## Background

We make servo drives and sell them, with motors, from a catalogue to builders of presses, feeders, winding machines and hoisting axes. Our customers now ask for an 11 kW AC servo motor with a holding brake and an encoder. It must bolt onto the machine faces that they already build.

## Goals

- Give 70 N m continuously at 1,500 rpm, 175 N m for acceleration, and a top speed of 2,000 rpm.
- Turn smoothly at creep speed: less than 1 N m of cogging.
- Report the shaft's angle to 20 bits, absolute within one turn at power-up. Turns need not be counted without power.
- Hold 70 N m when the supply fails.
- Carry 1,760 N across the shaft's tip and 590 N along it, either way, for a bearing life of 20,000 hours at 1,500 rpm.

## Constraints

- Supply: a 400 V three-phase drive; 24 V DC, plus or minus a tenth, for the brake; 5 V and a serial line for the encoder.
- Machine face: 220 mm square flange, pilot 200 h7 and 4 mm high, four M12 screws on a 235 mm circle.
- Shaft end: 42 h6, 110 mm long, its tip 116 mm in front of the face, with a 12 x 8 x 90 mm key and an M16 thread 32 mm deep.
- Our cable sets fit a four-pin, size 32 circular receptacle for power, and two small round ones for brake and encoder.
- At most 425 mm behind the machine face, and 195 mm above the shaft's axis with the power plug off. The sides stay within the flange.
- At most 75 kg.
- Air up to 40 °C, with oil mist and coolant. IP67 to IEC 60034-5 with the plugs on, except at the shaft.
- 5,000 motors a year, at a works cost of at most 1,000 euros each.

---

## What the machine asks of the shaft

70 N m at 157 rad/s is 11 kW. The tip load acts 141.5 mm in front of the front bearing's middle, and the bearings stand 310 mm apart. The front one therefore carries 1,760 x 451.5 / 310 = 2,560 N and the rear one 800 N. The stator, its seat and the key must all pass 175 N m. That puts 8,330 N on 3 x 84 mm of the output key: 33 MPa, little for C45.

## Direct drive in still air

A small fast motor with a gearbox would need less copper, but it adds a gear stage and its oil to the length, the cost and the sealing. I drive the shaft directly.

A fan would ease the cooling. With its cowl it takes about 60 mm, and the motor is already 382 mm long behind the face: 442 mm breaks the limit. It would also draw in oil mist. So the heat leaves through a finned housing and the flange.

An iron housing is too heavy. The section is about 9,300 mm² and 258 mm long, which is 6.5 kg in aluminium and 17 kg in iron. Iron would take the 65 kg motor to about 76 kg. Aluminium 6063 also conducts heat better, and can be extruded with its fins.

## Twelve coils round eight poles

A distributed winding has crossing end turns, which lengthen the motor and are slow to insert. I wind one coil on each of twelve teeth, with a needle, and place eight magnet poles inside. The core is 170 mm long with a 120 mm bore.

I estimate 4.1 mWb in each tooth, which is 17 mm wide: 4.1 mWb / (17 x 170 mm²) = 1.4 T. With 82 turns, and four coils in parallel in each phase, 2,000 rpm gives 82 x 0.0041 x 838 x √3 / √2 = 345 V between lines, below the drive's 400 V. Rated torque takes about 26 A, or 6.5 A in each 1.18 mm wire: 5.9 A/mm². At about 0.76 ohm a coil when hot, the copper loses 12 x 6.5² x 0.76 = 385 W.

Cogging repeats every 15 degrees with 12 slots and 8 poles. I turn the rear half of the magnets by 7.5 degrees, so that the two halves oppose each other. The cost limit speaks against two rotor dies. One sheet has its flats half that angle off the keyway, and the rear 170 sheets are turned over.

## A core that stays tight when the housing grows

The housing is shrunk onto the core by 0.3 mm. At 100 °C the aluminium has outgrown the steel by 11.5e-6 x 194 x 80 = 0.18 mm, so 0.12 mm is left. Through the 7 mm wall that gives about 3 MPa, which holds some 3,000 N m at a friction of 0.1. Cold, the mean hoop stress is at most 0.3 / 194 x 69,000 = 107 MPa. A pin only clocks the stack.

## The rear bearing is fixed for the encoder's sake

Between cold and warm, the housing outgrows the shaft by about 0.2 mm. The encoder reads its disc across 0.8 mm, so I clamp the rear bearing, a 6207, next to it. The front one, a 6310, slides in the iron flange under a wave washer with 270 N of preload. An aluminium seat would open as it warmed, so the rear bearing sits in a steel sleeve.

An inward push and the preload, 860 N together, pass through the rear outer ring into the encoder base: 287 N on each of its three M4 screws.

## A brake that holds at half its friction

Springs apply the brake and 24 V releases it, so the load is held when the supply fails. Twelve springs of 166 N press on linings with a mean radius of 53 mm. One disc, with two faces, would hold 1,992 x 2 x 0.2 x 0.053 = 42 N m if dirt halved the friction from 0.4 to 0.2. Two discs hold 84 N m then, and 169 N m when sound.

The brake stands between rotor and rear bearing. Behind the bearing, its hub would have to fit a shaft of 35 mm or less instead of 45 mm, and the encoder would overhang by the brake's length.

## Reading the angle on glass

A reflective sensor reads a 60 mm glass disc with 640 lines and an absolute track. Twenty bits take 1,638 steps a line, which the sensor interpolates. The disc's hub sits on a ground 1:10 taper. A lip seal and a wall round the disc keep grease and lining dust out. The sensor's radius, line count and reading distance must be confirmed with its supplier before discs and boards are ordered.

## Sealed joints and spare lead

O-rings close both ends of the housing, the covers and the connector pedestal; gaskets close the receptacles. The pedestal is 32 mm high, which gives the solder cups and leads room above the housing's wall. Three 4 mm² leads loop round the brake in cast cleats, with over 100 mm to spare for soldering.

## Tools that 5,000 a year can carry

Core sheets are stamped; covers, bracket, pedestal and encoder base are die-cast. Die castings have draft, and are machined only at seats, joints and holes. The flange is sand-cast, the housing extruded and bored. The brake hub is sintered with its spline, which saves cutting 22 teeth. The shaft is turned and ground. Bearings, seals, magnets, linings, receptacles and fasteners are bought.

## Assembly from the rear

The potted stator goes into the hot housing, and the leads are soldered while the bore is open. The flange follows. On the bench, the brake is lifted with 24 V so that its discs find the hub. The rotor then enters from the rear with bracket and both bearings: the front bearing, at 110 mm, passes the 120 mm bore. A guide holds the shaft's centres against the magnets' pull.

Six screws free the front seal's cover, and four the encoder's. Replacing brake linings means taking off the encoder, the rear bearing and the rear bracket. A refitted encoder must be calibrated again.

## Check against the brief

- **Torque and speed:** to be tested, above all 70 N m in 40 °C air and peak torque near 2,000 rpm. The winding's temperature must be worked out first. Unloaded, 345 V fits; the winding's voltage drop must be added, and turns taken off if 400 V is passed.
- **Cogging:** to be tested.
- **Angle:** 20 bits, absolute in one turn, by design; to be tested with the confirmed sensor.
- **Holding 70 N m:** met, 84 N m at a friction of 0.2. Release at 21.6 V is to be tested: an estimated 2,850 N of pull against 1,992 N.
- **Bearing life:** met by calculation with the shaft level. The rear bearing is worst: about 880 N across, with the rotor's share, and 860 N along make 1,960 N, and (25,500 / 1,960)³ million turns last 24,000 hours. Tip up, the rotor's weight adds to the push; that life is still to be worked out. Grease life when hot is to be tested.
- **Supply:** 5 V met by design, 400 V open as above; the brake at 21.6 V is to be tested, and its heat at 26.4 V, 35 x 1.1² = 42 W.
- **Machine face, shaft end and plugs:** met as given, but for the small plugs: the buyer must confirm that his cables fit CM10.
- **Size:** met, 382 mm behind the face, 173 mm above the axis with the cap on, sides within 220 mm.
- **Mass:** met, 65 kg.
- **IP67:** to be tested; the shaft's lip seal is excepted.
- **Cost:** not costed; quotes and labour must be set against 1,000 euros before release. The extruded housing, single rotor die, sintered hub and missing fan serve it.

These weak spots stay open. No thermometer sits in the winding, so the drive's overload model protects it; it needs a thermistor, or the buyer's consent. The encoder board may reach about 100 °C and needs parts rated for 125 °C. Tolerances can open the reading gap to nearly 1 mm, and a rare motor will need another disc hub, unless the sensor is confirmed for that. A pull above 270 N takes up the rear bearing's end play, which must be added to that gap. The brake's spline and guides have about 0.6 degrees of play, with no anti-rattle spring; the buyer must say whether one is needed.

design.py (build123d, millimetres) builds the pieces and their assembly, and ends with product, the parts list, where each made piece names the folder of its shop programs. Its other words: bodies: what moves as one, the first standing still; joins: how the copies of a body hold; joints: a tree, each at 0 in the pose drawn; after: joints that move first; flexible: thin and springy; stops: copies that meet at the end of a range; springs: their two ends; cables: drawn only; order: each copy with the way it comes from, and how far; show: about six seconds of the product at work; stands: false if it is held, hung or bolted down; mounted: what a wall, door or bench holds; in_place: wound, tied or threaded where it sits; yearly: how many are made in a year; spec: the ratings, loads, sizes and flows of such a product; drives: what moves each axis; tools: tool points with their payload; tolerances: datums, sizes and fits that matter, by piece. Part 1 of 2:

FILE: design.py
"""AC servo motor: 220 mm frame, 11 kW, 400 V, 1,500 rpm, with holding brake and 20-bit encoder.

Motor frame: z runs rearward along the shaft from the mounting face, y points up. A name that ends in _Z is a place along it.
"""
import functools
import math

from build123d import *


# ---- Frame
FRAME = 220
CORNER_D = 270
ARM = 132                       # width of each of the four arms of the housing's section
SHELL_D = 209                   # between the arms
BODY_L = 295
LEAD_IN = 0.5
EDGE_BREAK = 0.3                # on cut edges that a hand meets
DRAFT = 1.5                     # outside of die castings; twice that inside
FIT = 0.1                       # play of a spigot, taken off the spigot

# ---- Flange (the usual 220 mm servo face: bolt circle 235, pilot 200 h7)
FLANGE_T, EAR_T = 25, 17
PILOT_D, PILOT_H = 199.98, 4    # the middle of h7
MOUNT_PCD, MOUNT_HOLE, MOUNT_SPOT, MOUNT_SPOT_DEPTH = 235, 13.5, 25, 1.5       # the spot face takes an ISO 7089 M12 washer
JACK_PCD, JACK_ANGLE = 251, 52.5                # four M6 jacking holes
TIE_PCD, TIE_ANGLE = 224, 30                    # four screws into each end of the housing
TIE_BORE, TIE_SEAT = 20, 13
RIM_BREAK = 0.6                                 # round both faces; the casting's draft takes up to half of it
RECESS_D, RECESS_Z = 178, 6
FLANGE_WEB_Z, FLANGE_HUB_D, FLANGE_RIB = 16, 122, 16
SPIGOT_D, SPIGOT_L, SPIGOT_BORE = 195, 8, 180
DOWEL_AT, DOWEL_D, DOWEL_L, DOWEL_IN = (58, 102), 6, 16, 10
DOWEL_HOLE = DOWEL_D - 0.03                                     # reamed tight
CORD, GROOVE_W, GROOVE_DEPTH, GROOVE_LAND = 2, 2.7, 1.5, 2.5    # ISO 3601 O-rings, squeezed by a quarter
COVER_RING_D, COVER_LAND = 132, 4.4                             # the cover's O-ring lies inside its screws

# ---- Front cover and shaft seal (DIN 3760, 50 x 80 x 8)
COVER_Z, COVER_D, COVER_PLATE = -3.5, 177.5, 6
COVER_PCD, COVER_BORE, COVER_SEAT = 162, 11, 6.5
POCKETS, POCKET_IN, POCKET_OUT, POCKET_DEPTH, POCKET_DRAFT = 12, 56, 82, 3, 12
COVER_RIB, FLARE_FROM = 11, 70
COVER_RIM, COVER_BOSS, COVER_SPIGOT = 4.5, 17, 5
SEAL_D, SEAL_W, SEAL_DIMPLES, DIMPLE_PCD = 80, 8, 16, 71
SEAL_LIP_D, SEAL_LIP_T, SEAL_HUB_D, SEAL_FIT = 72, 2, 89, 0.3

# ---- Housing
PLATE_T = 12
HOUSING_L = BODY_L - FLANGE_T - PLATE_T
BRACKET_Z = BODY_L - PLATE_T
SLOTS, SLOT_PITCH, SLOT_W, SLOT_FIRST = 13, 8, 5, 60
SLOT_ROOT_D, SLOT_DEEPEST = 208, 17
TOP_SLOTS = (-41, 34.5, 42.5)
HOUSING_BORE = 192                                              # the stator's shoulder
EYES = ((55, 108, 92), (-55, 186, 0))                           # x, z and turn of each eyebolt
EYE_OUT, EYE_IN, EYE_HIGH, EYE_COLLAR, EYE_SHANK = 41, 25, 22, 20, 18       # JIS B 1168 M10
LABELS = {"Rating label": (26, 38, 122), "Warning label": (18, 42, 63)}     # width, length, z
LABEL_T = 0.2

# ---- Stator: 12 teeth, 82 turns on each
STACK_Z, SHEET, SHEETS = 52, 0.5, 340
STACK_L = SHEET * SHEETS
STATOR_D, STATOR_BORE, SHRINK_FIT = 194, 120, 0.3               # the housing goes on at 150 C; at 100 C the fit is still 0.12 tight, and holds over 3,000 N m
TEETH, TOOTH_W, TOOTH_NECK, YOKE_AT = 12, 17, 64.5, 86
MOUTH_W, MOUTH_AT = 4, 62.5
NOTCH_W, NOTCH_DEPTH, STATOR_PIN_Z = DOWEL_D + 0.2, 3.5, LABELS["Rating label"][2]      # a dowel clocks the stack
LINER_T, LINER_PROUD = 0.25, 3                                  # the paper stands out at both ends: 3 mm of creepage from wire to core
BOBBIN_WALL, BOBBIN_CROWN, BOBBIN_HIGH = 1.5, 4.5, 17.5
BOBBIN_ROUND = BOBBIN_CROWN - LINER_PROUD                       # the wire turns the corner above the paper's edge
COIL_GAP, WIRE_D, COIL_LEAD_AT = 5, 1.18, (80, 5)               # the winding needle runs in the gap
COIL_IN, COIL_OUT = TOOTH_NECK + 0.5, YOKE_AT - 0.5
COIL_CORE = TOOTH_W / 2 + LINER_T                               # half width of what the wire is wound on
RING_D, RING_BORE, RING_T, RING_LEAD_HOLE, RING_WIRE_HOLE = 184, 130, 2, 3, 1.5
RING_Z = STACK_Z + STACK_L + BOBBIN_HIGH
LEAD_D, LEAD_PITCH, LEAD_BEND = 3.2, 3.3, 12                    # 4 mm2 ETFE leads
LOOP_R, PAD_ANGLES = 84, (195, 225, 255)                        # their service loop lies round the brake
CLEAT, CLEAT_ANGLES = (12, 10), (285, 345, 45)
POT_D, POT_BORE, POT_FRONT, POT_REAR = 188, 123, 18.5, 23

# ---- Bearings, bore x outside x width, with C3 clearance: 6310 floats, 6207 is clamped
FRONT_BEARING, FRONT_BEARING_Z = (50, 110, 27), 12
REAR_BEARING, REAR_BEARING_Z = (35, 72, 17), 327
WAVE_D, WAVE_BORE, WAVE_T, WAVE_ROOM, WAVES = 109, 97, 0.8, 2.5, 4
SEAT_PLAY = 0.02                                                # H7 seat of the floating ring
SLEEVE_D, SLEEVE_FIT = 80, 0.09                                 # steel seat of the clamped ring; still 0.04 tight in the bracket at 90 C
SLEEVE_BORE = REAR_BEARING[1] + 0.03                            # it closes to the bearing's size as the bracket is shrunk on
CLAMP_GAP = 0.3                                                 # the encoder base stands on that ring, clear of the bracket; a ring may be 0.12 narrow
SNAP_RINGS = {58: (55, 2, 2.15, 5.6), 50: (47, 2, 2.15, 5.1), 45: (42.5, 1.75, 1.85, 4.7), 35: (33, 1.5, 1.6, 3.9)}     # DIN 471: groove, thickness, groove width, back

# ---- Rear bracket
CUP_D, CUP_L, CUP_WALL = 168, 63, 5
PLATE_WEB, PLATE_RIM, BRACKET_RIB, TIE_BOSS = 5.5, 4, 4, 22
BRACKET_HUB_D, BRAKE_SEAT, BRAKE_PILOT_D, BRAKE_BOSS = 92, 41, 64, 14
DORMER_W, DORMER_TOP, DORMER_STOCK, DORMER_L, BRAKE_SOCKET_Z = 26, 92, 1.5, 48, 315
LEAD_WAY_W, LEAD_MOUTH_W, LEAD_MOUTH_L = 15, 21, 18
BASE_PCD, HOOD_PCD, HOOD_RING_D, SMALL_BOSS = 90, 116, 105, 10
ENCODER_Z = BRACKET_Z + CUP_L

# ---- Brake: 12 springs of 166 N on four faces at 53 mm hold 170 N m at the lining's friction of 0.4, and the rated 85 N m at half of it;
# the coil pulls 2,850 N when hot, at 21.6 V
BRAKE_D, BRAKE_BORE, BRAKE_L, BRAKE_PILOT_L, BRAKE_PCD = 148, 52, 32, 2.5, 132
BRAKE_COIL_IN, BRAKE_COIL_OUT, BRAKE_COIL_DEPTH, BRAKE_LEAD_HOLE, BRAKE_LEAD_Y = 80, 116, 22, 5, 54
BRAKE_SCREW_SEAT, BRAKE_GAP = 12, 0.4
SPRING_ANGLES = [60 * k + a for k in range(6) for a in (20, 40)]
SPRING_D, SPRING_WIRE, SPRING_COILS, SPRING_FREE, SPRING_POCKET, SPRING_DEPTH = 12, 2, 5, 24.5, 12.5, 19
ARMATURE_T, ARMATURE_BORE, GUIDE_W, ACCESS_W = 9.6, 58, 12.4, 12
LINING_D, LINING_BORE, LINING_T, CARRIER_T = 118, 94, 2.5, 3
LINED_T = CARRIER_T + 2 * LINING_T
BRAKE_PLATE_T, MIDDLE_PLATE_T, BRAKE_PLATE_BORE = 5.6, 3.6, 86
SPACER_D, SPACER_L = 12, BRAKE_GAP + ARMATURE_T + 2 * LINED_T + MIDDLE_PLATE_T
SPLINE_TEETH, SPLINE_MODULE, SPLINE_ANGLE, SPLINE_PLAY, SPLINE_ROUND = 22, 3, 30, 0.15, 0.6
HUB_SPLINE, DISC_SPLINE = (62, 69), (63, 70)                    # inner and outer diameter of the teeth
HUB_L, HUB_LEAD_IN = 40, 1.2
POLE_Z = BRACKET_Z + BRAKE_SEAT - BRAKE_L
ARMATURE_Z = POLE_Z - BRAKE_GAP - ARMATURE_T
SPACER_Z = POLE_Z - SPACER_L
LINED_ZS = (SPACER_Z, ARMATURE_Z - LINED_T)                     # where the two lined discs begin
HUB_Z = 241

# ---- Shaft (end 42 h6 with DIN 6885 key and M16 end thread) and rotor
TIP_Z, END_D, END_L, KEY_TURN = -116, 42, 110, 68
END_THREAD, END_THREAD_L = 16, 32
OUTPUT_KEY, KEY_SET_BACK = (12, 8, 90, 5), 4                    # width, height, length, depth of its seat
CORE_KEY, HUB_KEY = (16, 10, 160, 6), (14, 9, 36, 5.5)
COLLAR_D, CORE_SEAT_D, WAIST_D, HUB_SEAT_D, NECK_D = 66, 58, 55, 45, 42
TRACK_D, TRACK_END_Z, TRACK_NOSE = 49.9, 6, 46.4                # DIN 3760: h11, under the bearing's bore, behind a lead-in cone
REAR_TRACK_D, REAR_TRACK_Z, REAR_TRACK_NOSE = 19.95, 348.5, 17.7            # the same for the encoder's seal
TRACK_LEAD_IN = 20                                              # degrees
STUB_D, STUB_Z, STUB_L, STUB_TAPER, STUB_CENTRE = 12, 355.5, 8, 1 / 10, 6.5
CORE_FIT, HUB_FIT, JOURNAL_FIT, KEY_FIT = 0.06, 0.03, 0.01, 0.03     # interference; the journals are k5
POLES, ROWS, STAGGER = 8, 4, 7.5
CORE_FLATS, ROW_L, CORE_HOLE, CORE_HOLE_PCD = 104, STACK_L / ROWS, 8, 86
CORE_RIB, MAGNET_PLAY, KEYWAY_PLAY = 1.2, 0.2, 0.1
MAGNET_W, MAGNET_T, MAGNET_L, MAGNET_CROWN, WRAP_T = 38, 6.2, 42, 48, 0.5
WEIGHT_L = 6

# ---- Encoder
BASE_D, BASE_T, BASE_RECESS_D, BASE_RECESS, BASE_PLAY = 99, 6, 63, 3, 0.04
BASE_Z = ENCODER_Z + CLAMP_GAP
REAR_SEAL, REAR_SEAL_HUB_D, REAR_SEAL_LIP = (20, 30, 5), 37, (25, 1.5)      # DIN 3760; it keeps lining dust and grease from the optics
BOARD_D, BOARD_T, BOARD_BORE, BOARD_PCD, BOARD_HOLE, BOARD_Z = 82, 1.6, 18, 72, 3.2, 363.5
BOARD_HIGH = BOARD_Z - BASE_Z
BOARD_ANGLE, POST_D, SHROUD_D, SHROUD_T = 30, 7.5, 68, 2.5      # the posts stand on the outside of the shroud, clear of the disc
BOARD_PIN_D, BOARD_PIN_L, BOARD_PIN_IN = 3, 8, 5.5
BOARD_PIN_HOLE, BOARD_PIN_SLIP = BOARD_PIN_D - 0.02, BOARD_PIN_D + 0.05     # in the post, and in the board
CODE_R, CODE_LINES = 26.56, 640                                 # the sensor's middle lies over CODE_R
SENSOR_T, READ_GAP = 0.9, 0.8                                   # from the board to the sensor's face, and from there to the disc
DISC_D, DISC_BORE, DISC_T = 60, 16, 1
DISC_Z = BOARD_Z - SENSOR_T - READ_GAP - DISC_T
DISC_PLAY = 0.3                                                 # room to centre the disc's track to 0.01, under a microscope, before its glue sets
DISC_HUB_Z, DISC_HUB_L, DISC_HUB_D, DISC_SEAT_D, DISC_SEAT_T = 356, 10.5, 20, 28, 3
HEADER, HEADER_Y = (9.5, 4, 4.3), 27                            # JST GH, five ways, side entry
HOOD_L, HOOD_WALL, HOOD_FOOT_D, HOOD_FOOT_T, HOOD_EAR = 36, 3, 110, 5, 11
HOOD_PAD_W, HOOD_TOP, HOOD_PILOT_L, ENCODER_SOCKET_Z = 28, 56, 7.5, 367

# ---- Connectors: MS3102 size 32 for power, two of CM10 size for brake and encoder
PEDESTAL_Z, PEDESTAL_W, PEDESTAL_H, PEDESTAL_CORNER = 248, 57, 32, 6
FOOT_W, FOOT_T, FOOT_EAR, FOOT_PITCH = 59, 4, 9, (56, 58)       # the pedestal's base plate, and its screws across and along the motor
PEDESTAL_BORE, FOOT_RING_D, STOP_D = 46.4, 52, 7
CORNER_POCKET = (9, 5.4, 18)                                    # cores out each corner, under its stop
LEAD_HOLE, LEAD_HOLE_Z = 14, 260
GROMMET_BORE, GROMMET_L, GROMMET_LIP = 11, 13, (17, 1.2)
EARTH_AT, LUG_T, LUG_L, LUG_BARREL = (9, 240), 1, 13.5, 5.6
GASKET_T, GASKET_GAP = 1.5, 1.2                                 # squeezed by a fifth
POWER_FLANGE, POWER_FLANGE_T, POWER_PITCH, POWER_SHELL, POWER_SHELL_L, POWER_HOLE = 57, 3.2, 44.45, 50.8, 22, 48.4
POWER_TAIL, POWER_PIN_PCD = 12, 18
SMALL_FLANGE, SMALL_FLANGE_T, SMALL_PITCH, SMALL_HOLE, SMALL_TAIL = 25.4, 2.5, 18.3, 15, 9
SMALL_RECESS, SMALL_HOLE_L = 20, 10
CAP_D, CAP_H, CAP_WALL, CAP_ROUND, CAP_DIMPLE = 54.6, 27, 1.8, 4, (6, 0.5)
POWER_Y = FRAME / 2 + PEDESTAL_H + GASKET_GAP

# ---- Threads: pitch, tap drill, clearance hole; ISO 4762 heads: diameter, key
THREADS = {3: (0.5, 2.5, 3.4), 4: (0.7, 3.3, 4.5), 5: (0.8, 4.2, 5.5), 6: (1, 5, 6.6), 8: (1.25, 6.8, 9), 10: (1.5, 8.5, 11), 12: (1.75, 10.2, 13.5), 16: (2, 14, 17.5)}
HEADS = {4: (7, 3), 5: (8.5, 4), 6: (10, 5), 8: (13, 6), 12: (18, 10)}
PAN_HEADS = {3: (5.6, 2.4), 4: (8, 3.1)}
DRILL_ANGLE = 140
# Blind threads: size, full depth
TAP_COVER, TAP_FRONT, TAP_REAR, TAP_EYE = (6, 11), (12, 26), (8, 20), (10, 21)
TAP_FOOT, TAP_EARTH, TAP_BRAKE, TAP_SPACER = (4, 9.5), (5, 8.5), (6, 12), (6, 12)
TAP_BASE, TAP_HOOD, TAP_BOARD, TAP_STUB = (4, 9), (4, 8.5), (3, 7.5), (5, 12.5)
TAP_POWER, TAP_SMALL = (4, 8), (3, 4.5)

UP = (Align.CENTER, Align.CENTER, Align.MIN)
DOWN = (Align.CENTER, Align.CENTER, Align.MAX)


def tan(degrees):
    return math.tan(math.radians(degrees))


def polar(radius, degrees):
    return radius * math.cos(math.radians(degrees)), radius * math.sin(math.radians(degrees))


def circle_of(pcd, count, first=0):
    return [polar(pcd / 2, first + 360 * k / count) for k in range(count)]


def square_of(pitch, along=None):
    return [(sx * pitch / 2, sy * (along or pitch) / 2) for sx, sy in ((1, 1), (-1, 1), (-1, -1), (1, -1))]


def chamfered(points):
    """Corners (a, b), or (a, b, size) for a chamfered one, as plain points."""
    out = []
    for before, p, after in zip(points[-1:] + points[:-1], points, points[1:] + points[:1]):
        for q in (before, after) if len(p) > 2 else ():
            f = p[2] / math.dist(p[:2], q[:2])
            out.append((p[0] + (q[0] - p[0]) * f, p[1] + (q[1] - p[1]) * f))
        out += [p] * (len(p) == 2)
    return out


def half_section(points, rounds=()):
    """A section to revolve about z, from (radius, z) corners; rounds: (index of a corner, radius)."""
    with BuildSketch(Plane.XZ) as section:
        with BuildLine():
            Polyline(chamfered(points), close=True)
        make_face()
        for index, radius in rounds:
            fillet(section.vertices().sort_by_distance(points[index])[0], radius)
    return section.sketch


def drill_depth(size, depth):
    """Depth of the tap drill's full diameter under a blind thread."""
    return math.ceil(depth + 2.5 * THREADS[size][0])


@functools.cache
def tapped_hole(size, depth):
    """A blind thread that goes down from z = 0, with its tap drill's end."""
    core, end = THREADS[size][1] / 2, drill_depth(size, depth)
    with BuildPart() as hole:
        revolve(half_section([(0, 0), (size / 2, 0), (size / 2, -depth), (core, -depth), (core, -end), (0, -end - core / tan(DRILL_ANGLE / 2))]), Axis.Z)
    return hole.part


def facing_front(z):
    """A face at z that looks toward the shaft's tip; patterns on it have y mirrored."""
    return Plane((0, 0, z), x_dir=(1, 0, 0), z_dir=(0, 0, -1))


def mirrored(points):
    return [(x, -y) for x, y in points]


def turned(points, degrees):
    cos, sin = polar(1, degrees)
    return [(x * cos - y * sin, x * sin + y * cos) for x, y in points]


def on_top(x, y, z):
    """A place on a face that looks up."""
    return Location((x, y, z), (-90, 0, 0))


def bore_ring(inside, outside, z0, z1):
    return half_section([(inside / 2, z0), (outside / 2, z0), (outside / 2, z1), (inside / 2, z1)])


TIES = circle_of(TIE_PCD, 4, TIE_ANGLE)
MOUNTS = circle_of(MOUNT_PCD, 4, 45)
JACKS = circle_of(JACK_PCD, 4, JACK_ANGLE)
COVER_SCREWS = circle_of(COVER_PCD, 6, 30)
SPACERS = circle_of(BRAKE_PCD, 3, 0)
BRAKE_SCREWS = circle_of(BRAKE_PCD, 3, 60)
SPRINGS = [polar(BRAKE_PCD / 2, a) for a in SPRING_ANGLES]
BASE_SCREWS = circle_of(BASE_PCD, 3, 90)
HOOD_SCREWS = circle_of(HOOD_PCD, 4, 45)
BOARD_SCREWS = circle_of(BOARD_PCD, 3, BOARD_ANGLE)
BOARD_PINS = circle_of(BOARD_PCD, 2)
FOOT_SCREWS = square_of(*FOOT_PITCH)
CORE_HOLES = circle_of(CORE_HOLE_PCD, POLES, (360 / POLES + STAGGER) / 2)
PHASE_PADS = [polar(LOOP_R, a) for a in PAD_ANGLES]
TOOTH_ANGLES = [360 * k / TEETH for k in range(TEETH)]
COIL_PADS = [polar(math.hypot(*COIL_LEAD_AT), a + side * math.degrees(math.atan2(COIL_LEAD_AT[1], COIL_LEAD_AT[0]))) for a in TOOTH_ANGLES for side in (-1, 1)]


# ======== Frame
@functools.cache
def cross_outline(inset=0):
    """The outline that flange, housing and rear bracket share."""
    with BuildSketch() as outline:
        Rectangle(FRAME - 2 * inset, ARM - 2 * inset)
        Rectangle(ARM - 2 * inset, FRAME - 2 * inset)
        Circle(SHELL_D / 2 - inset)
        fillet(outline.vertices(), 2)
    return outline.sketch


def ear_outline():
    with BuildSketch() as outline:
        Rectangle(FRAME, FRAME)
        Circle(CORNER_D / 2, mode=Mode.INTERSECT)
        fillet(outline.vertices(), 5)
    return outline.sketch


def spigot_outside(root, way):
    """Corners of a spigot with its O-ring groove, from its root to its tip."""
    r = (SPIGOT_D - FIT) / 2
    near, far = root + way * GROOVE_LAND, root + way * (GROOVE_LAND + GROOVE_W)
    return [(r, root), (r, near), (r - GROOVE_DEPTH, near), (r - GROOVE_DEPTH, far), (r, far), (r, root + way * SPIGOT_L, LEAD_IN)]


@functools.cache
def flange_pockets():
    """Six cast pockets between the ribs behind the flange"""
    with BuildPart() as pockets:
        with BuildSketch(Plane.XY.offset(FLANGE_T)) as mouths:
            Circle(SPIGOT_BORE / 2 - 1)
            Circle(FLANGE_HUB_D / 2 + 1, mode=Mode.SUBTRACT)
            with PolarLocations(COVER_PCD / 2, 6, 30):
                Rectangle(COVER_PCD / 2, FLANGE_RIB, mode=Mode.SUBTRACT)
            fillet(mouths.vertices(), 6)
        extrude(amount=FLANGE_WEB_Z - FLANGE_T, taper=3)
        fillet(pockets.edges().group_by(Axis.Z)[0], 3)
    return pockets.part


def make_flange():
    bore, hub_end = (FRONT_BEARING[1] + SEAT_PLAY) / 2, FRONT_BEARING_Z + FRONT_BEARING[2]
    with BuildPart() as flange:
        extrude(ear_outline(), EAR_T)
        extrude(cross_outline(), FLANGE_T)
        levels = flange.edges().group_by(Axis.Z)
        chamfer(levels[0] + levels[-1], RIM_BREAK)
        revolve(half_section([(0, -PILOT_H), (PILOT_D / 2, -PILOT_H, LEAD_IN), (PILOT_D / 2, 0), (0, 0)]), Axis.Z)
        revolve(half_section([(SPIGOT_BORE / 2, FLANGE_T), *spigot_outside(FLANGE_T, 1), (SPIGOT_BORE / 2 + 0.5, FLANGE_T + SPIGOT_L)]), Axis.Z)
        revolve(half_section([(0, FLANGE_T), (FLANGE_HUB_D / 2, FLANGE_T), (FLANGE_HUB_D / 2 - 0.5, hub_end), (0, hub_end)]), Axis.Z)
        add(flange_pockets(), mode=Mode.SUBTRACT)
        # Cover recess and bearing bore
        revolve(half_section([(0, -PILOT_H), (RECESS_D / 2 + LEAD_IN, -PILOT_H), (RECESS_D / 2, LEAD_IN - PILOT_H), (RECESS_D / 2, RECESS_Z), (bore, RECESS_Z, LEAD_IN),
                              (bore, hub_end - 1), (bore + 1, hub_end), (0, hub_end)]), Axis.Z, mode=Mode.SUBTRACT)
        revolve(bore_ring(COVER_RING_D - GROOVE_W, COVER_RING_D + GROOVE_W, RECESS_Z, RECESS_Z + GROOVE_DEPTH), Axis.Z, mode=Mode.SUBTRACT)
        with Locations(facing_front(0)):
            with Locations(mirrored(TIES)):
                CounterBoreHole(THREADS[12][2] / 2, TIE_BORE / 2, TIE_SEAT)
            with Locations(mirrored(MOUNTS)):
                Hole(MOUNT_HOLE / 2)
            with Locations(mirrored(JACKS)):
                Hole(3)
        with Locations(facing_front(RECESS_Z)), Locations(mirrored(COVER_SCREWS)):
            add(tapped_hole(*TAP_COVER), mode=Mode.SUBTRACT)
        with Locations([(x, y, EAR_T - MOUNT_SPOT_DEPTH) for x, y in MOUNTS]):
            Cylinder(MOUNT_SPOT / 2, MOUNT_SPOT_DEPTH, align=UP, mode=Mode.SUBTRACT)
        with Locations((*DOWEL_AT, FLANGE_T)):
            Cylinder(DOWEL_D / 2 + 0.1, DOWEL_L - DOWEL_IN + 1, align=DOWN, mode=Mode.SUBTRACT)
        # Broken mouths of the holes that stay open
        for points, d in ((TIES, TIE_BORE), (MOUNTS, MOUNT_HOLE), (JACKS, 6)):
            with Locations(points):
                Cone(d / 2 + EDGE_BREAK, d / 2, EDGE_BREAK, align=UP, mode=Mode.SUBTRACT)
        for points, d, z in ((MOUNTS, MOUNT_HOLE, EAR_T - MOUNT_SPOT_DEPTH), (JACKS, 6, EAR_T)):
            with Locations([(x, y, z) for x, y in points]):
                Cone(d / 2, d / 2 + EDGE_BREAK, EDGE_BREAK, align=DOWN, mode=Mode.SUBTRACT)
    return flange.part


@functools.cache
def cover_pockets():
    """Twelve pockets; every second rib flares round a screw."""
    reach = POCKET_OUT + 4 - FLARE_FROM
    with BuildPart() as pockets:
        with BuildSketch() as mouths:
            Circle(POCKET_OUT)
            Circle(POCKET_IN, mode=Mode.SUBTRACT)
            with PolarLocations(POCKET_OUT * 0.75, POCKETS):
                Rectangle(POCKET_OUT * 0.6, COVER_RIB, mode=Mode.SUBTRACT)
            with PolarLocations(FLARE_FROM, 6, 30):
                Polygon((0, -COVER_RIB / 2), (reach, -COVER_RIB / 2 - reach * tan(30)), (reach, COVER_RIB / 2 + reach * tan(30)), (0, COVER_RIB / 2), align=None, mode=Mode.SUBTRACT)
            fillet(mouths.vertices(), 1.5)
        extrude(amount=POCKET_DEPTH, taper=POCKET_DRAFT)
    return pockets.part


COVER_T = RECESS_Z - COVER_Z
COVER_L = FRONT_BEARING_Z - WAVE_ROOM - COVER_Z


def cover_pin(end):
    """A cored screw hole with its seat."""
    seat, hole = COVER_BORE / 2, THREADS[6][2] / 2
    with BuildPart() as pin:
        revolve(half_section([(0, 0), (seat + COVER_SEAT * tan(DRAFT), 0), (seat, COVER_SEAT), (hole + 0.1, COVER_SEAT), (hole + 0.1 - (end - COVER_SEAT) * tan(DRAFT), end), (0, end)]), Axis.Z)
    return pin.part


def cover_casting(stock=0):
    """Plate, rim, O-ring land, bearing spigot, seal hub and screw bosses, with pockets and screw holes; stock lies on the faces that are machined."""
    rim, spigot, lean = COVER_D / 2, (FRONT_BEARING[1] - FIT) / 2, 0.4
    joint, end, lip, taper = COVER_T + stock, COVER_L + stock, SEAL_W + SEAL_LIP_T, stock / 2
    edge, land = () if stock else (LEAD_IN,), COVER_LAND / 2 - stock * lean / (COVER_T - COVER_PLATE)
    with BuildPart() as cover:
        revolve(half_section([(SEAL_D / 2 - stock + taper, 0, *edge), (rim - 0.25, 0, LEAD_IN), (rim, joint, *edge), (rim - COVER_RIM + stock * lean / (COVER_T - COVER_PLATE), joint), (rim - COVER_RIM - lean, COVER_PLATE),
                              (spigot + 1 + lean, COVER_PLATE), (spigot + 1, joint), (spigot + stock, joint), (spigot + taper, end, *edge), (spigot - COVER_SPIGOT + lean, end),
                              (spigot - COVER_SPIGOT, COVER_PLATE), (SEAL_HUB_D / 2 + lean, COVER_PLATE), (SEAL_HUB_D / 2, lip), (SEAL_LIP_D / 2 - taper, lip),
                              (SEAL_LIP_D / 2 - stock, SEAL_W - stock), (SEAL_D / 2 - stock - taper / 2, SEAL_W - stock)], [(4, 1), (5, 1), (10, 1), (11, 1)]), Axis.Z)
        r, root = COVER_RING_D / 2, COVER_LAND / 2 + lean
        revolve(half_section([(r - root, COVER_PLATE), (r + root, COVER_PLATE), (r + land, joint), (r - land, joint)]), Axis.Z)
        with BuildSketch(Plane.XY.offset(COVER_PLATE)):
            with Locations(circle_of(COVER_D - COVER_BOSS - 2, 6, 30)):
                Circle(COVER_BOSS / 2)
        extrude(amount=joint - COVER_PLATE, taper=2 * DRAFT)
        add(cover_pockets(), mode=Mode.SUBTRACT)
        with Locations(COVER_SCREWS):
            add(cover_pin(joint), mode=Mode.SUBTRACT)
    return cover.part


def make_front_cover():
    return cover_casting()


def fin_slots():
    """Each slot of the section: the turn of its side, its place across that side, and how far from the axis its root lies."""
    places = [(turn, SLOT_FIRST - k * SLOT_PITCH) for turn in (90, 180, 270) for k in range(SLOTS)] + [(0, x) for x in TOP_SLOTS]
    return [(turn, x, max(math.sqrt((SLOT_ROOT_D / 2 + SLOT_W / 2) ** 2 - x * x) - SLOT_W / 2, FRAME / 2 - SLOT_DEEPEST)) for turn, x in places]


@functools.cache
def housing_section():
    with BuildSketch() as section:
        add(cross_outline())
        for turn, x, root in fin_slots():
            with Locations(Rot(0, 0, turn) * Pos(x, root + SLOT_DEEPEST)):
                SlotOverall(2 * SLOT_DEEPEST, SLOT_W, rotation=90, mode=Mode.SUBTRACT)
        fillet([v for v in section.vertices() if max(abs(v.X), abs(v.Y)) > FRAME / 2 - 0.01 and min(abs(v.X), abs(v.Y)) < ARM / 2 - 2.5], 0.8)
    return section.sketch


def housing_bore():
    """Corners of the bore from front to rear: register, shoulder, stator seat, register."""
    seat = STACK_Z - FLANGE_T
    return [(SPIGOT_D / 2 + 0.7, 0), (SPIGOT_D / 2, 1.5), (SPIGOT_D / 2, SPIGOT_L + 1), (HOUSING_BORE / 2, SPIGOT_L + 1), (HOUSING_BORE / 2, seat), (STATOR_D / 2, seat),
            (STATOR_D / 2, seat + STACK_L + 1), (SPIGOT_D / 2, seat + STACK_L + 3), (SPIGOT_D / 2, HOUSING_L - 1.5), (SPIGOT_D / 2 + 0.7, HOUSING_L)]


def make_housing():
    """The mill breaks the rims of both ends, fins and all, by EDGE_BREAK; they are drawn square"""
    top = FRAME / 2
    with BuildPart() as housing:
        extrude(housing_section(), HOUSING_L)
        revolve(half_section([(0, 0), *housing_bore(), (0, HOUSING_L)]), Axis.Z, mode=Mode.SUBTRACT)
        with Locations(facing_front(0)), Locations(mirrored(TIES)):
            add(tapped_hole(*TAP_FRONT), mode=Mode.SUBTRACT)
        with Locations([(x, y, HOUSING_L) for x, y in TIES]):
            add(tapped_hole(*TAP_REAR), mode=Mode.SUBTRACT)
        with Locations((*DOWEL_AT, 0), (*DOWEL_AT, HOUSING_L)):
            Cylinder(DOWEL_HOLE / 2, 2 * DOWEL_IN, mode=Mode.SUBTRACT)
        with Locations([on_top(x, top, z - FLANGE_T) for x, z, _ in EYES]):
            add(tapped_hole(*TAP_EYE), mode=Mode.SUBTRACT)
        with Locations([on_top(x, top, PEDESTAL_Z - FLANGE_T + z) for x, z in FOOT_SCREWS]):
            add(tapped_hole(*TAP_FOOT), mode=Mode.SUBTRACT)
        with Locations(on_top(EARTH_AT[0], top, EARTH_AT[1] - FLANGE_T)):
            add(tapped_hole(*TAP_EARTH), mode=Mode.SUBTRACT)
        with Locations(on_top(0, top, STATOR_PIN_Z - FLANGE_T)):
            Cylinder(DOWEL_HOLE / 2, DOWEL_L, align=DOWN, mode=Mode.SUBTRACT)
        with Locations(on_top(0, top, LEAD_HOLE_Z - FLANGE_T)):
            Cylinder(LEAD_HOLE / 2, top - STATOR_BORE / 2, align=DOWN, mode=Mode.SUBTRACT)
    return housing.part


CUP_FLOOR = CUP_L - CUP_WALL


def cup_radius(z):
    return CUP_D / 2 - (z - PLATE_WEB) * tan(DRAFT)


@functools.cache
def bracket_pockets():
    """The plate is cored out from behind, between its rim, ribs and bosses."""
    with BuildPart() as pockets:
        with BuildSketch(Plane.XY.offset(PLATE_T)) as mouths:
            add(cross_outline(PLATE_RIM))
            Circle(CUP_D / 2 + 0.5, mode=Mode.SUBTRACT)
            with PolarLocations(FRAME / 2, 4):
                Rectangle(FRAME / 2, BRACKET_RIB, mode=Mode.SUBTRACT)
            Rectangle(DORMER_W + 4, DORMER_TOP + DORMER_STOCK + 0.5, align=UP[1:], mode=Mode.SUBTRACT)
            with Locations(TIES):
                Circle(TIE_BOSS / 2, mode=Mode.SUBTRACT)
            with Locations(DOWEL_AT):
                Circle(DOWEL_D + 1, mode=Mode.SUBTRACT)
        extrude(amount=PLATE_WEB - PLATE_T, taper=2 * DRAFT)
    return pockets.part


def bracket_plate():
    with BuildPart() as plate:
        extrude(cross_outline(), PLATE_T, taper=DRAFT)
        add(bracket_pockets(), mode=Mode.SUBTRACT)
    return plate.part


def cup_section(stock=0):
    end, r = CUP_L + stock, cup_radius(CUP_L)
    rear = [(r - 6, end), (r - 6 + stock / 2, CUP_L)][::-1] if stock else []
    return half_section([(0, PLATE_WEB), (CUP_D / 2, PLATE_WEB), (r, CUP_L), *rear, (0, end)], [(2, 5.4)])


@functools.cache
def bracket_room(stock=0):
    """The brake's room, less the bearing hub, ribs and bosses that stand in it."""
    mouth, wall, hub = -SPIGOT_L - stock, cup_radius(0) - CUP_WALL, BRACKET_HUB_D / 2
    seat = BRAKE_SEAT - stock
    with BuildPart() as room:
        revolve(half_section([(0, mouth), (SPIGOT_BORE / 2 + 1, mouth), (SPIGOT_BORE / 2 + 0.5, 0), (wall, 0), (cup_radius(CUP_FLOOR) - CUP_WALL, CUP_FLOOR),
                              (hub + 1, CUP_FLOOR), (hub, seat), (0, seat)], [(2, 1.5), (3, 1.5), (4, 3), (5, 2)]), Axis.Z)
        # Way for the brake leads; it narrows between their receptacle's screws
        for width, end in ((LEAD_MOUTH_W, LEAD_MOUTH_L), (LEAD_WAY_W, DORMER_L - CUP_WALL)):
            with BuildSketch(Plane.XY.offset(-1)):
                with Locations((0, DORMER_TOP - CUP_WALL - 8)):
                    RectangleRounded(width, 16, 3)
            extrude(amount=end + 1, taper=DRAFT)
        floor = Plane.XY.offset(CUP_FLOOR + 1)
        with BuildSketch(floor):
            with PolarLocations((hub + wall) / 2, 6):
                Rectangle(wall - hub + 8, BRACKET_RIB + 1)
        extrude(amount=BRAKE_SEAT + 3 - CUP_FLOOR - 1, taper=2 * DRAFT, mode=Mode.SUBTRACT)
        for points, d, end in ((BRAKE_SCREWS, BRAKE_BOSS, seat), (BASE_SCREWS + HOOD_SCREWS, SMALL_BOSS, CUP_FLOOR - 9)):
            with Locations([(x, y, end) for x, y in points]):
                Cone(d / 2 - 0.5, d / 2 - 0.5 + (CUP_FLOOR + 1 - end) * tan(2 * DRAFT), CUP_FLOOR + 1 - end, align=UP, mode=Mode.SUBTRACT)
    return room.part


def dormer():
    """The seat of the brake receptacle."""
    with BuildPart() as pad:
        with BuildSketch(Plane.XY.offset(PLATE_T - 1)):
            with Locations((0, DORMER_TOP + DORMER_STOCK - 12)):
                RectangleRounded(DORMER_W + 2, 24, 3)
        extrude(amount=DORMER_L - PLATE_T + 1, taper=DRAFT)
    return pad.part


def bracket_bore():
    """Corners of the bore from the brake's seat to the rear face: pilot, shoulder, seat of the bearing's sleeve."""
    shoulder, r = REAR_BEARING_Z - BRACKET_Z, SLEEVE_D / 2
    return [(BRAKE_PILOT_D / 2 + LEAD_IN, BRAKE_SEAT), (BRAKE_PILOT_D / 2, BRAKE_SEAT + LEAD_IN), (BRAKE_PILOT_D / 2, shoulder), (r, shoulder), (r, CUP_L - LEAD_IN), (r + LEAD_IN, CUP_L)]


def make_rear_bracket():
    socket = BRAKE_SOCKET_Z - BRACKET_Z
    with BuildPart() as bracket:
        add(bracket_plate())
        revolve(half_section([(0, 0), *spigot_outside(0, -1), (0, -SPIGOT_L)]), Axis.Z)
        revolve(cup_section(), Axis.Z)
        add(dormer())
        with Locations((0, DORMER_TOP + 5, PLATE_T + 2)):
            Box(2 * DORMER_W, 10, DORMER_L, align=UP, mode=Mode.SUBTRACT)
        add(bracket_room(), mode=Mode.SUBTRACT)
        revolve(half_section([(0, BRAKE_SEAT), *bracket_bore(), (0, CUP_L)]), Axis.Z, mode=Mode.SUBTRACT)
        revolve(bore_ring(HOOD_RING_D - GROOVE_W, HOOD_RING_D + GROOVE_W, CUP_L - GROOVE_DEPTH, CUP_L), Axis.Z, mode=Mode.SUBTRACT)
        with Locations(TIES):
            Hole(THREADS[8][2] / 2)
        with Locations(DOWEL_AT):
            Hole(DOWEL_D / 2 + 0.1)
        with Locations(facing_front(BRAKE_SEAT)), Locations(mirrored(BRAKE_SCREWS)):
            add(tapped_hole(*TAP_BRAKE), mode=Mode.SUBTRACT)
        for points, thread in ((BASE_SCREWS, TAP_BASE), (HOOD_SCREWS, TAP_HOOD)):
            with Locations([(x, y, CUP_L) for x, y in points]):
                add(tapped_hole(*thread), mode=Mode.SUBTRACT)
        with Locations(on_top(0, DORMER_TOP, socket)):
            add(small_seat(), mode=Mode.SUBTRACT)
    return bracket.part


SLEEVE_L = ENCODER_Z - REAR_BEARING_Z


def make_bearing_sleeve():
    """Steel grows with the bearing, so the seat keeps its fit when warm."""
    bore, r = SLEEVE_BORE / 2, (SLEEVE_D + SLEEVE_FIT) / 2
    with BuildPart() as sleeve:
        revolve(half_section([(bore, 0), (r, 0, 2 * LEAD_IN), (r, SLEEVE_L), (bore, SLEEVE_L, LEAD_IN)]), Axis.Z)
    return sleeve.part


# ======== Stator
def slot_outline():
    """Corners of the slot that lies on +x, from one side of its mouth round to the other."""
    def flank(along):
        return polar(math.hypot(along, TOOTH_W / 2), math.degrees(math.atan2(TOOTH_W / 2, along)) - 180 / TEETH)
    side = [(MOUTH_AT, -MOUTH_W / 2), flank(TOOTH_NECK), flank(YOKE_AT)]
    return [*side, (YOKE_AT / math.cos(math.pi / TEETH), 0), *mirrored(side[::-1])]


def slot_punch():
    inside = STATOR_BORE / 2 - 2
    return [(inside, -MOUTH_W / 2), *slot_outline(), (inside, MOUTH_W / 2)]


def make_lamination():
    with BuildPart() as sheet:
        with BuildSketch():
            Circle((STATOR_D + SHRINK_FIT) / 2)
            Circle(STATOR_BORE / 2, mode=Mode.SUBTRACT)
            with PolarLocations(0, TEETH, 180 / TEETH):
                Polygon(*slot_punch(), align=None, mode=Mode.SUBTRACT)
            with Locations((0, STATOR_D / 2)):          # clocks the sheets in the stack, and the stack in the housing
                Rectangle(NOTCH_W, 2 * NOTCH_DEPTH, mode=Mode.SUBTRACT)
        extrude(amount=SHEET)
    return sheet.part


@functools.cache
def make_slot_liner():
    with BuildPart() as liner:
        with BuildSketch(Plane.XY.offset(-LINER_PROUD)):
            Polygon(*slot_outline(), align=None)
            offset(amount=-LINER_T, kind=Kind.INTERSECTION, mode=Mode.SUBTRACT)
            with Locations((MOUTH_AT, 0)):
                Rectangle(4, MOUTH_W + 1, mode=Mode.SUBTRACT)
        extrude(amount=STACK_L + 2 * LINER_PROUD)
    return liner.part


def coil_half_width(along):
    return along * tan(180 / TEETH) - COIL_GAP / 2


def bobbin_cheeks():
    """The two walls between which the wire lies; they stand on the tooth's shoe and on the yoke, outside the liners."""
    neck, shoe = (TOOTH_NECK, TOOTH_W / 2), (TOOTH_NECK - BOBBIN_WALL, TOOTH_W / 2 + BOBBIN_WALL)
    with BuildPart() as cheeks:
        with BuildSketch():
            Polygon(*mirrored([shoe, neck]), neck, shoe, align=None)
            with Locations((YOKE_AT + BOBBIN_WALL / 2, 0)):
                Rectangle(BOBBIN_WALL, 2 * coil_half_width(COIL_OUT))
        extrude(amount=BOBBIN_HIGH, taper=0.6)
    return cheeks.part


def bobbin_pockets():
    """The saddle is cored out from the stack's side, to both sides of a rib."""
    width = (TOOTH_W - 3 * BOBBIN_WALL) / 2
    with BuildPart() as pockets:
        with BuildSketch():
            with Locations([((TOOTH_NECK + YOKE_AT) / 2, side * (width + BOBBIN_WALL) / 2) for side in (-1, 1)]):
                RectangleRounded(YOKE_AT - TOOTH_NECK - 1, width, 1)
        extrude(amount=BOBBIN_CROWN - BOBBIN_WALL, taper=2)
    return pockets.part


@functools.cache
def make_insulator():
    """Stands on the end of the tooth that lies on +x, nested between the ends of two liners."""
    with BuildPart() as insulator:
        with BuildSketch(Plane.YZ.offset(TOOTH_NECK - BOBBIN_WALL / 2)) as saddle:
            Trapezoid(TOOTH_W, BOBBIN_CROWN, 89, align=UP[1:])
            fillet(saddle.vertices().group_by(Axis.Y)[-1], BOBBIN_ROUND)
        extrude(amount=YOKE_AT - TOOTH_NECK + BOBBIN_WALL)
        add(bobbin_cheeks())
        add(bobbin_pockets(), mode=Mode.SUBTRACT)
    return insulator.part


@functools.cache
def coil_envelope():
    """The outside of the coil on the tooth that lies on +x, about the stack's middle, with its two ends."""
    with BuildPart() as envelope:
        for along in (COIL_IN, COIL_OUT):
            build = coil_half_width(along) - COIL_CORE
            with BuildSketch(Plane.YZ.offset(along)):
                RectangleRounded(2 * (COIL_CORE + build), STACK_L + 2 * (BOBBIN_CROWN + build), BOBBIN_ROUND + build)
        loft(ruled=True)
        with Locations([(COIL_LEAD_AT[0], side * COIL_LEAD_AT[1], STACK_L / 2 + BOBBIN_CROWN) for side in (-1, 1)]):
            Cylinder(WIRE_D / 2, BOBBIN_HIGH - BOBBIN_CROWN + RING_T + 1, align=UP)
    return envelope.part


def make_coil():
    with BuildPart() as coil:
        add(coil_envelope())
        with BuildSketch(Plane.YZ):
            RectangleRounded(2 * COIL_CORE, STACK_L + 2 * BOBBIN_CROWN, BOBBIN_ROUND)
        extrude(amount=YOKE_AT, mode=Mode.SUBTRACT)
    return coil.part


def make_ring_board():
    with BuildPart() as board:
        with BuildSketch():
            Circle(RING_D / 2)
            Circle(RING_BORE / 2, mode=Mode.SUBTRACT)
            with Locations(COIL_PADS):
                Circle(RING_WIRE_HOLE / 2, mode=Mode.SUBTRACT)
            with Locations(PHASE_PADS):
                Circle(RING_LEAD_HOLE / 2, mode=Mode.SUBTRACT)
        extrude(amount=RING_T)
    return board.part


def cleat():
    """A slotted post on +x, cast with the resin; the three phase leads are pressed into it, one over the other."""
    foot, floor = STACK_Z + STACK_L + POT_REAR, LEAD_HOLE_Z - 1.5 * LEAD_PITCH
    with BuildPart() as post:
        with BuildSketch(Plane.XY.offset(foot - STACK_Z)):
            with Locations((LOOP_R, 0)):
                RectangleRounded(*CLEAT, 2)
        extrude(amount=floor + 4 * LEAD_PITCH - foot, taper=DRAFT)
        revolve(bore_ring(2 * LOOP_R - LEAD_PITCH, 2 * LOOP_R + LEAD_PITCH, floor - STACK_Z, BRACKET_Z - STACK_Z), Axis.Z, mode=Mode.SUBTRACT)
    return post.part


def make_potting():
    """Resin round both ends of the winding and between the coils; the bore stays bare."""
    bore, gap = STATOR_BORE / 2 + 0.2, COIL_GAP / 2 - 0.1
    with BuildPart() as resin:
        for root, end in ((0, -POT_FRONT), (STACK_L, STACK_L + POT_REAR)):
            revolve(half_section([(bore, root), (POT_D / 2, root), (POT_D / 2, end, 1), (POT_BORE / 2 + 1, end), (POT_BORE / 2, root + math.copysign(3, end - root))]), Axis.Z)
        with BuildSketch():
            with PolarLocations(0, TEETH, 180 / TEETH):
                Polygon((bore + 0.2, -MOUTH_W / 2), (MOUTH_AT + 2, -MOUTH_W / 2), (MOUTH_AT + 2, -gap), (YOKE_AT + 2, -gap), (YOKE_AT + 2, gap), (MOUTH_AT + 2, gap),
                        (MOUTH_AT + 2, MOUTH_W / 2), (bore + 0.2, MOUTH_W / 2), align=None)
        extrude(amount=STACK_L)
        with Locations([Rot(0, 0, a) for a in CLEAT_ANGLES]):
            add(cleat())
        with PolarLocations(0, TEETH, 180 / TEETH):
            add(make_slot_liner(), mode=Mode.SUBTRACT)
        with Locations((0, 0, STACK_L / 2)), PolarLocations(0, TEETH):
            add(coil_envelope(), mode=Mode.SUBTRACT)
        with Locations(Location((0, 0, STACK_L)), Location((0, 0, 0), (180, 0, 0))), PolarLocations(0, TEETH):
            add(make_insulator(), mode=Mode.SUBTRACT)
        revolve(bore_ring(RING_BORE, RING_D, RING_Z - STACK_Z, RING_Z - STACK_Z + RING_T), Axis.Z, mode=Mode.SUBTRACT)
        with Locations([(x, y, RING_Z - STACK_Z + RING_T) for x, y in PHASE_PADS]):
            Cylinder(LEAD_D / 2 + 1, POT_REAR, align=UP, mode=Mode.SUBTRACT)
    return resin.part


# ======== Rotor
HUB_END_Z = HUB_Z + HUB_L
# Each snap ring's shaft size, and where its groove begins
GROOVES = {58: STACK_Z + STACK_L, 50: FRONT_BEARING_Z - SNAP_RINGS[50][2], 45: HUB_END_Z, 35: REAR_BEARING_Z + REAR_BEARING[2]}

# Each key, the size of its shaft, and where its seat begins and ends
KEY_SEATS = [(OUTPUT_KEY, END_D, TIP_Z - OUTPUT_KEY[0], TIP_Z + KEY_SET_BACK + OUTPUT_KEY[2]),
             (CORE_KEY, CORE_SEAT_D, STACK_Z + (STACK_L - CORE_KEY[2]) / 2, STACK_Z + (STACK_L + CORE_KEY[2]) / 2),
             (HUB_KEY, HUB_SEAT_D, HUB_Z + (HUB_L - HUB_KEY[2]) / 2, HUB_Z + (HUB_L + HUB_KEY[2]) / 2)]
# Diameter of each step of the shaft, and where it ends
SHAFT_STEPS = [(END_D, TIP_Z + END_L), (TRACK_D, TRACK_END_Z), (FRONT_BEARING[0] + JOURNAL_FIT, FRONT_BEARING_Z + FRONT_BEARING[2]), (COLLAR_D, STACK_Z),
               (CORE_SEAT_D + CORE_FIT, STACK_Z + STACK_L + 6), (WAIST_D, HUB_Z), (HUB_SEAT_D + HUB_FIT, HUB_END_Z + 5), (NECK_D, REAR_BEARING_Z),
               (REAR_BEARING[0] + JOURNAL_FIT, REAR_TRACK_Z), (REAR_TRACK_D, STUB_Z), (STUB_D, STUB_Z + STUB_L)]
# The steps that a seal runs on, and the diameter at which the cone before each begins
SEAL_NOSES = {1: TRACK_NOSE, 9: REAR_TRACK_NOSE}


def stub_radius(z):
    return (STUB_D - (z - STUB_Z) * STUB_TAPER) / 2


def shaft_outline(steps=SHAFT_STEPS):
    """Corners from tip to stub; each outer one is chamfered, or is the lead-in of a seal or of the front bearing."""
    points = [(steps[0][0] / 2, TIP_Z, 1)]
    for k, ((d, z), (following, _)) in enumerate(zip(steps, steps[1:])):
        low, high, larger, way = (following / 2, d / 2, k, -1) if d > following else (d / 2, following / 2, k + 1, 1)
        if larger in SEAL_NOSES:
            nose = SEAL_NOSES[larger] / 2
            corners = [(low, z), (nose, z), (high, z + way * (high - nose) / tan(TRACK_LEAD_IN))]
        elif high - low < LEAD_IN / 2:
            corners = [(low, z), (high, z + way)]
        else:
            corners = [(low, z), (high, z, min(LEAD_IN, (high - low) / 2))]
        points += corners[::way]
    d, end = steps[-1]
    return [*points, ((d - STUB_L * STUB_TAPER) / 2, end, LEAD_IN)]


def make_shaft():
    end = STUB_Z + STUB_L
    with BuildPart() as shaft:
        revolve(half_section([(0, TIP_Z), *shaft_outline(), (0, end)]), Axis.Z)
        for size, z in GROOVES.items():
            revolve(bore_ring(SNAP_RINGS[size][0], size + 1, z, z + SNAP_RINGS[size][2]), Axis.Z, mode=Mode.SUBTRACT)
        for (width, height, _, depth), d, z0, z1 in KEY_SEATS:
            with BuildSketch(Plane((d / 2 - depth, 0, (z0 + z1) / 2), x_dir=(0, 0, 1), z_dir=(1, 0, 0))):
                SlotOverall(z1 - z0, width - KEY_FIT)
            extrude(amount=height, mode=Mode.SUBTRACT)
        with Locations(facing_front(TIP_Z)):
            add(tapped_hole(END_THREAD, END_THREAD_L), mode=Mode.SUBTRACT)
            CounterSinkHole(THREADS[END_THREAD][1] / 2, END_THREAD / 2 + 0.75, 5, 60)
        with Locations((0, 0, end)):
            add(tapped_hole(*TAP_STUB), mode=Mode.SUBTRACT)
            CounterSinkHole(THREADS[5][1] / 2, STUB_CENTRE / 2, 5, 60)
    return shaft.part


def keyway_top(key, d):
    """From the axis to the roof of a hub's keyway."""
    return d / 2 + key[1] - key[3] + 0.3


def rotor_outline():
    """Corners of the eight flats and of the ribs that space the magnets."""
    flat, half = CORE_FLATS / 2, (MAGNET_W + MAGNET_PLAY) / 2
    seat = [(flat + CORE_RIB, -half), (flat, -half), (flat, half), (flat + CORE_RIB, half)]
    return [p for k in range(POLES) for p in turned(seat, STAGGER / 2 + 360 * k / POLES)]


def make_rotor_lamination():
    """Its flats stand half the stagger off the keyway, so that sheets that are turned over give the other half."""
    with BuildPart() as sheet:
        with BuildSketch():
            Polygon(*rotor_outline(), align=None)
            Circle(CORE_SEAT_D / 2, mode=Mode.SUBTRACT)
            Rectangle(keyway_top(CORE_KEY, CORE_SEAT_D), CORE_KEY[0] + KEYWAY_PLAY, align=(Align.MIN, Align.CENTER), mode=Mode.SUBTRACT)
            with Locations(CORE_HOLES):
                Circle(CORE_HOLE / 2, mode=Mode.SUBTRACT)
        extrude(amount=SHEET)
    return sheet.part


MAGNET_EDGE = MAGNET_T - MAGNET_CROWN + math.sqrt(MAGNET_CROWN ** 2 - MAGNET_W ** 2 / 4)


def make_magnet():
    with BuildPart() as magnet:
        with BuildSketch():
            with BuildLine():
                Polyline((MAGNET_EDGE, -MAGNET_W / 2), (0, -MAGNET_W / 2), (0, MAGNET_W / 2), (MAGNET_EDGE, MAGNET_W / 2))
                ThreePointArc((MAGNET_EDGE, MAGNET_W / 2), (MAGNET_T, 0), (MAGNET_EDGE, -MAGNET_W / 2))
            make_face()
        extrude(amount=MAGNET_L / 2, both=True)
    return magnet.part


def magnet_hull(more):
    """The line that a tape takes over the crowns of one row, so far outside them."""
    edge, crown = Vector(CORE_FLATS / 2 + MAGNET_EDGE + more, MAGNET_W / 2 + more * tan(180 / POLES)), Vector(CORE_FLATS / 2 + MAGNET_T + more, 0)
    with BuildSketch() as hull:
        with BuildLine():
            for k in range(POLES):
                first, top, last = (p.rotate(Axis.Z, 360 * k / POLES) for p in (Vector(edge.X, -edge.Y), crown, edge))
                ThreePointArc(first, top, last)
                Line(last, first.rotate(Axis.Z, 360 / POLES))
        make_face()
    return hull.sketch


def make_wrap():
    with BuildPart() as wrap:
        extrude(magnet_hull(WRAP_T), ROW_L - 0.25, both=True)
        extrude(magnet_hull(0), ROW_L, both=True, mode=Mode.SUBTRACT)
    return wrap.part


# ======== Brake
def make_brake_body():
    r, bore, pilot = BRAKE_D / 2, BRAKE_BORE / 2, (BRAKE_PILOT_D - FIT) / 2
    with BuildPart() as body:
        revolve(half_section([(bore, 0, LEAD_IN), (r, 0, LEAD_IN), (r, BRAKE_L, LEAD_IN), (pilot, BRAKE_L), (pilot, BRAKE_L + BRAKE_PILOT_L, LEAD_IN), (bore, BRAKE_L + BRAKE_PILOT_L)]), Axis.Z)
        revolve(bore_ring(BRAKE_COIL_IN, BRAKE_COIL_OUT, 0, BRAKE_COIL_DEPTH), Axis.Z, mode=Mode.SUBTRACT)
        with Locations(SPRINGS):
            Cylinder(SPRING_POCKET / 2, SPRING_DEPTH, align=UP, mode=Mode.SUBTRACT)
        with Locations(facing_front(0)):
            with Locations(mirrored(BRAKE_SCREWS)):
                CounterBoreHole(THREADS[6][2] / 2, COVER_BORE / 2, BRAKE_SCREW_SEAT)
            with Locations(mirrored(SPACERS)):
                add(tapped_hole(*TAP_SPACER), mode=Mode.SUBTRACT)
        with Locations((0, BRAKE_LEAD_Y)):
            Hole(BRAKE_LEAD_HOLE / 2)
    return body.part


def notches(first, width):
    """Three notches that open to the rim, with their round ends on the brake's screw circle."""
    with BuildSketch() as cuts:
        with PolarLocations(BRAKE_PCD / 2 + 10, 3, first):
            SlotCenterToCenter(20, width)
    return cuts.sketch


def guided_outline(bore):
    """A plate that slides on the three spacers, and lets a key through to the brake's screws."""
    with BuildSketch() as outline:
        Circle(BRAKE_D / 2)
        add(notches(0, GUIDE_W), mode=Mode.SUBTRACT)
        add(notches(60, ACCESS_W), mode=Mode.SUBTRACT)
        fillet([v for v in outline.vertices() if math.hypot(v.X, v.Y) > BRAKE_D / 2 - 0.01], 1.5)
        Circle(bore / 2, mode=Mode.SUBTRACT)
    return outline.sketch


def make_armature():
    with BuildPart() as armature:
        extrude(guided_outline(ARMATURE_BORE), ARMATURE_T)
    return armature.part


def make_middle_plate():
    with BuildPart() as plate:
        extrude(guided_outline(BRAKE_PLATE_BORE), MIDDLE_PLATE_T)
    return plate.part


def brake_plate_outline():
    with BuildSketch() as outline:
        Circle(BRAKE_D / 2)
        add(notches(60, ACCESS_W), mode=Mode.SUBTRACT)
        fillet([v for v in outline.vertices() if math.hypot(v.X, v.Y) > BRAKE_D / 2 - 0.01 and abs(v.Y) > 0.01], 1.5)
        Circle(BRAKE_PLATE_BORE / 2, mode=Mode.SUBTRACT)
        with Locations(SPACERS):
            Circle(THREADS[6][2] / 2, mode=Mode.SUBTRACT)
    return outline.sketch


def make_brake_plate():
    with BuildPart() as plate:
        extrude(brake_plate_outline(), BRAKE_PLATE_T)
    return plate.part


def spline_corners(diameters, play=0):
    """Corners of the hub's teeth, or of the hole that slides on them; the flanks are straight."""
    flank = [(d / 2, math.pi * SPLINE_MODULE / 4 + play / 2 - (d - SPLINE_MODULE * SPLINE_TEETH) / 2 * tan(SPLINE_ANGLE)) for d in diameters]
    return [p for k in range(SPLINE_TEETH) for p in turned([*mirrored(flank), *flank[::-1]], 360 * k / SPLINE_TEETH)]


def spline_outline(diameters, play=0):
    with BuildSketch() as outline:
        Polygon(*spline_corners(diameters, play), align=None)
        fillet(outline.vertices(), SPLINE_ROUND)
    return outline.sketch


def make_friction_disc():
    """The steel carrier of two linings."""
    with BuildPart() as disc:
        with BuildSketch():
            Circle(LINING_D / 2)
            add(spline_outline(DISC_SPLINE, SPLINE_PLAY), mode=Mode.SUBTRACT)
        extrude(amount=CARRIER_T)
    return disc.part


def make_lining():
    with BuildPart() as lining:
        revolve(bore_ring(LINING_BORE, LINING_D, 0, LINING_T), Axis.Z)
    return lining.part


def make_brake_hub():
    r, tip = HUB_SEAT_D / 2, HUB_SPLINE[1] / 2
    with BuildPart() as hub:
        extrude(spline_outline(HUB_SPLINE), HUB_L)
        revolve(half_section([(0, 0), (r + LEAD_IN, 0), (r, LEAD_IN), (r, HUB_L), (0, HUB_L)]), Axis.Z, mode=Mode.SUBTRACT)
        revolve(half_section([(tip - HUB_LEAD_IN, HUB_L), (tip + 1, HUB_L - HUB_LEAD_IN - 1), (tip + 1, HUB_L)]), Axis.Z, mode=Mode.SUBTRACT)
        Box(keyway_top(HUB_KEY, HUB_SEAT_D), HUB_KEY[0] + KEYWAY_PLAY, HUB_L, align=(Align.MIN, Align.CENTER, Align.MIN), mode=Mode.SUBTRACT)
    return hub.part


def make_spacer():
    with BuildPart() as spacer:
        revolve(half_section([(THREADS[6][2] / 2, 0), (SPACER_D / 2, 0, 0.3), (SPACER_D / 2, SPACER_L, 0.3), (THREADS[6][2] / 2, SPACER_L)]), Axis.Z)
    return spacer.part


def make_brake_spring():
    with BuildPart() as spring:
        revolve(bore_ring(SPRING_D - 2 * SPRING_WIRE, SPRING_D, 0, SPRING_DEPTH + BRAKE_GAP), Axis.Z)
    return spring.part


def make_brake_coil():
    with BuildPart() as coil:
        revolve(bore_ring(BRAKE_COIL_IN + 0.2, BRAKE_COIL_OUT - 0.2, 0, BRAKE_COIL_DEPTH - 1), Axis.Z)
    return coil.part


# ======== Encoder
BASE_SPIGOT_L = BASE_Z - REAR_BEARING_Z - REAR_BEARING[2]
REAR_SEAL_FLOOR = BASE_RECESS + REAR_SEAL[2]


def board_posts(stock=0):
    with BuildPart() as posts:
        with BuildSketch(Plane.XY.offset(BASE_T)):
            with Locations(BOARD_SCREWS + BOARD_PINS):
                Circle(POST_D / 2 + 0.7)
        extrude(amount=BOARD_HIGH - BASE_T + stock, taper=2 * DRAFT)
    return posts.part


def shroud():
    """Corners of the wall that keeps dust from the disc; it ends under the board."""
    r, top = SHROUD_D / 2, BOARD_HIGH - 0.5
    return [(r + 0.6, BASE_T), (r, top), (r - SHROUD_T, top), (r - SHROUD_T - 0.7, BASE_T)]


def rear_seal_hub():
    """Corners of the outside of the hub that holds the seal."""
    return [(REAR_SEAL_HUB_D / 2 + 0.3, BASE_T), (REAR_SEAL_HUB_D / 2, REAR_SEAL_FLOOR + REAR_SEAL_LIP[1])]


def make_encoder_base():
    """Clamps the rear bearing's outer ring, holds the seal, carries the board, and pilots the cover."""
    spigot, r, seat, lip = (REAR_BEARING[1] - BASE_PLAY) / 2, (BASE_D - FIT) / 2, REAR_SEAL[1] / 2, REAR_SEAL_LIP[0] / 2
    with BuildPart() as base:
        revolve(half_section([(seat, BASE_RECESS, LEAD_IN), (BASE_RECESS_D / 2, BASE_RECESS), (BASE_RECESS_D / 2 + 0.4, -BASE_SPIGOT_L), (spigot, -BASE_SPIGOT_L, 0.3), (spigot, 0), (r, 0),
                              (r, BASE_T, LEAD_IN), *shroud(), *rear_seal_hub(), (lip, REAR_SEAL_FLOOR + REAR_SEAL_LIP[1]), (lip, REAR_SEAL_FLOOR), (seat, REAR_SEAL_FLOOR)],
                             [(1, 1), (7, 1), (10, 1), (11, 1)]), Axis.Z)
        add(board_posts())
        with Locations(BASE_SCREWS):
            Hole(THREADS[4][2] / 2)
        with Locations([(x, y, BOARD_HIGH) for x, y in BOARD_SCREWS]):
            add(tapped_hole(*TAP_BOARD), mode=Mode.SUBTRACT)
        with Locations([(x, y, BOARD_HIGH) for x, y in BOARD_PINS]):
            Cylinder(BOARD_PIN_HOLE / 2, BOARD_PIN_IN, align=DOWN, mode=Mode.SUBTRACT)
    return base.part


def disc_hub_outline():
    """Corners of the outside, from the open end to the screw's seat."""
    seat, nose = DISC_Z - DISC_HUB_Z, (DISC_BORE - DISC_PLAY) / 2
    return [(DISC_HUB_D / 2, 0, 0.3), (DISC_HUB_D / 2, seat - DISC_SEAT_T), (DISC_SEAT_D / 2, seat - DISC_SEAT_T, 0.3), (DISC_SEAT_D / 2, seat, 0.3), (nose, seat), (nose, DISC_HUB_L, 0.3)]


def disc_hub_bore():
    """Floor and mouth of the taper; the floor stays clear of the stub, so that the screw draws the hub tight."""
    return [(stub_radius(DISC_HUB_Z + STUB_L), STUB_L), (stub_radius(DISC_HUB_Z), 0, 0.3)]
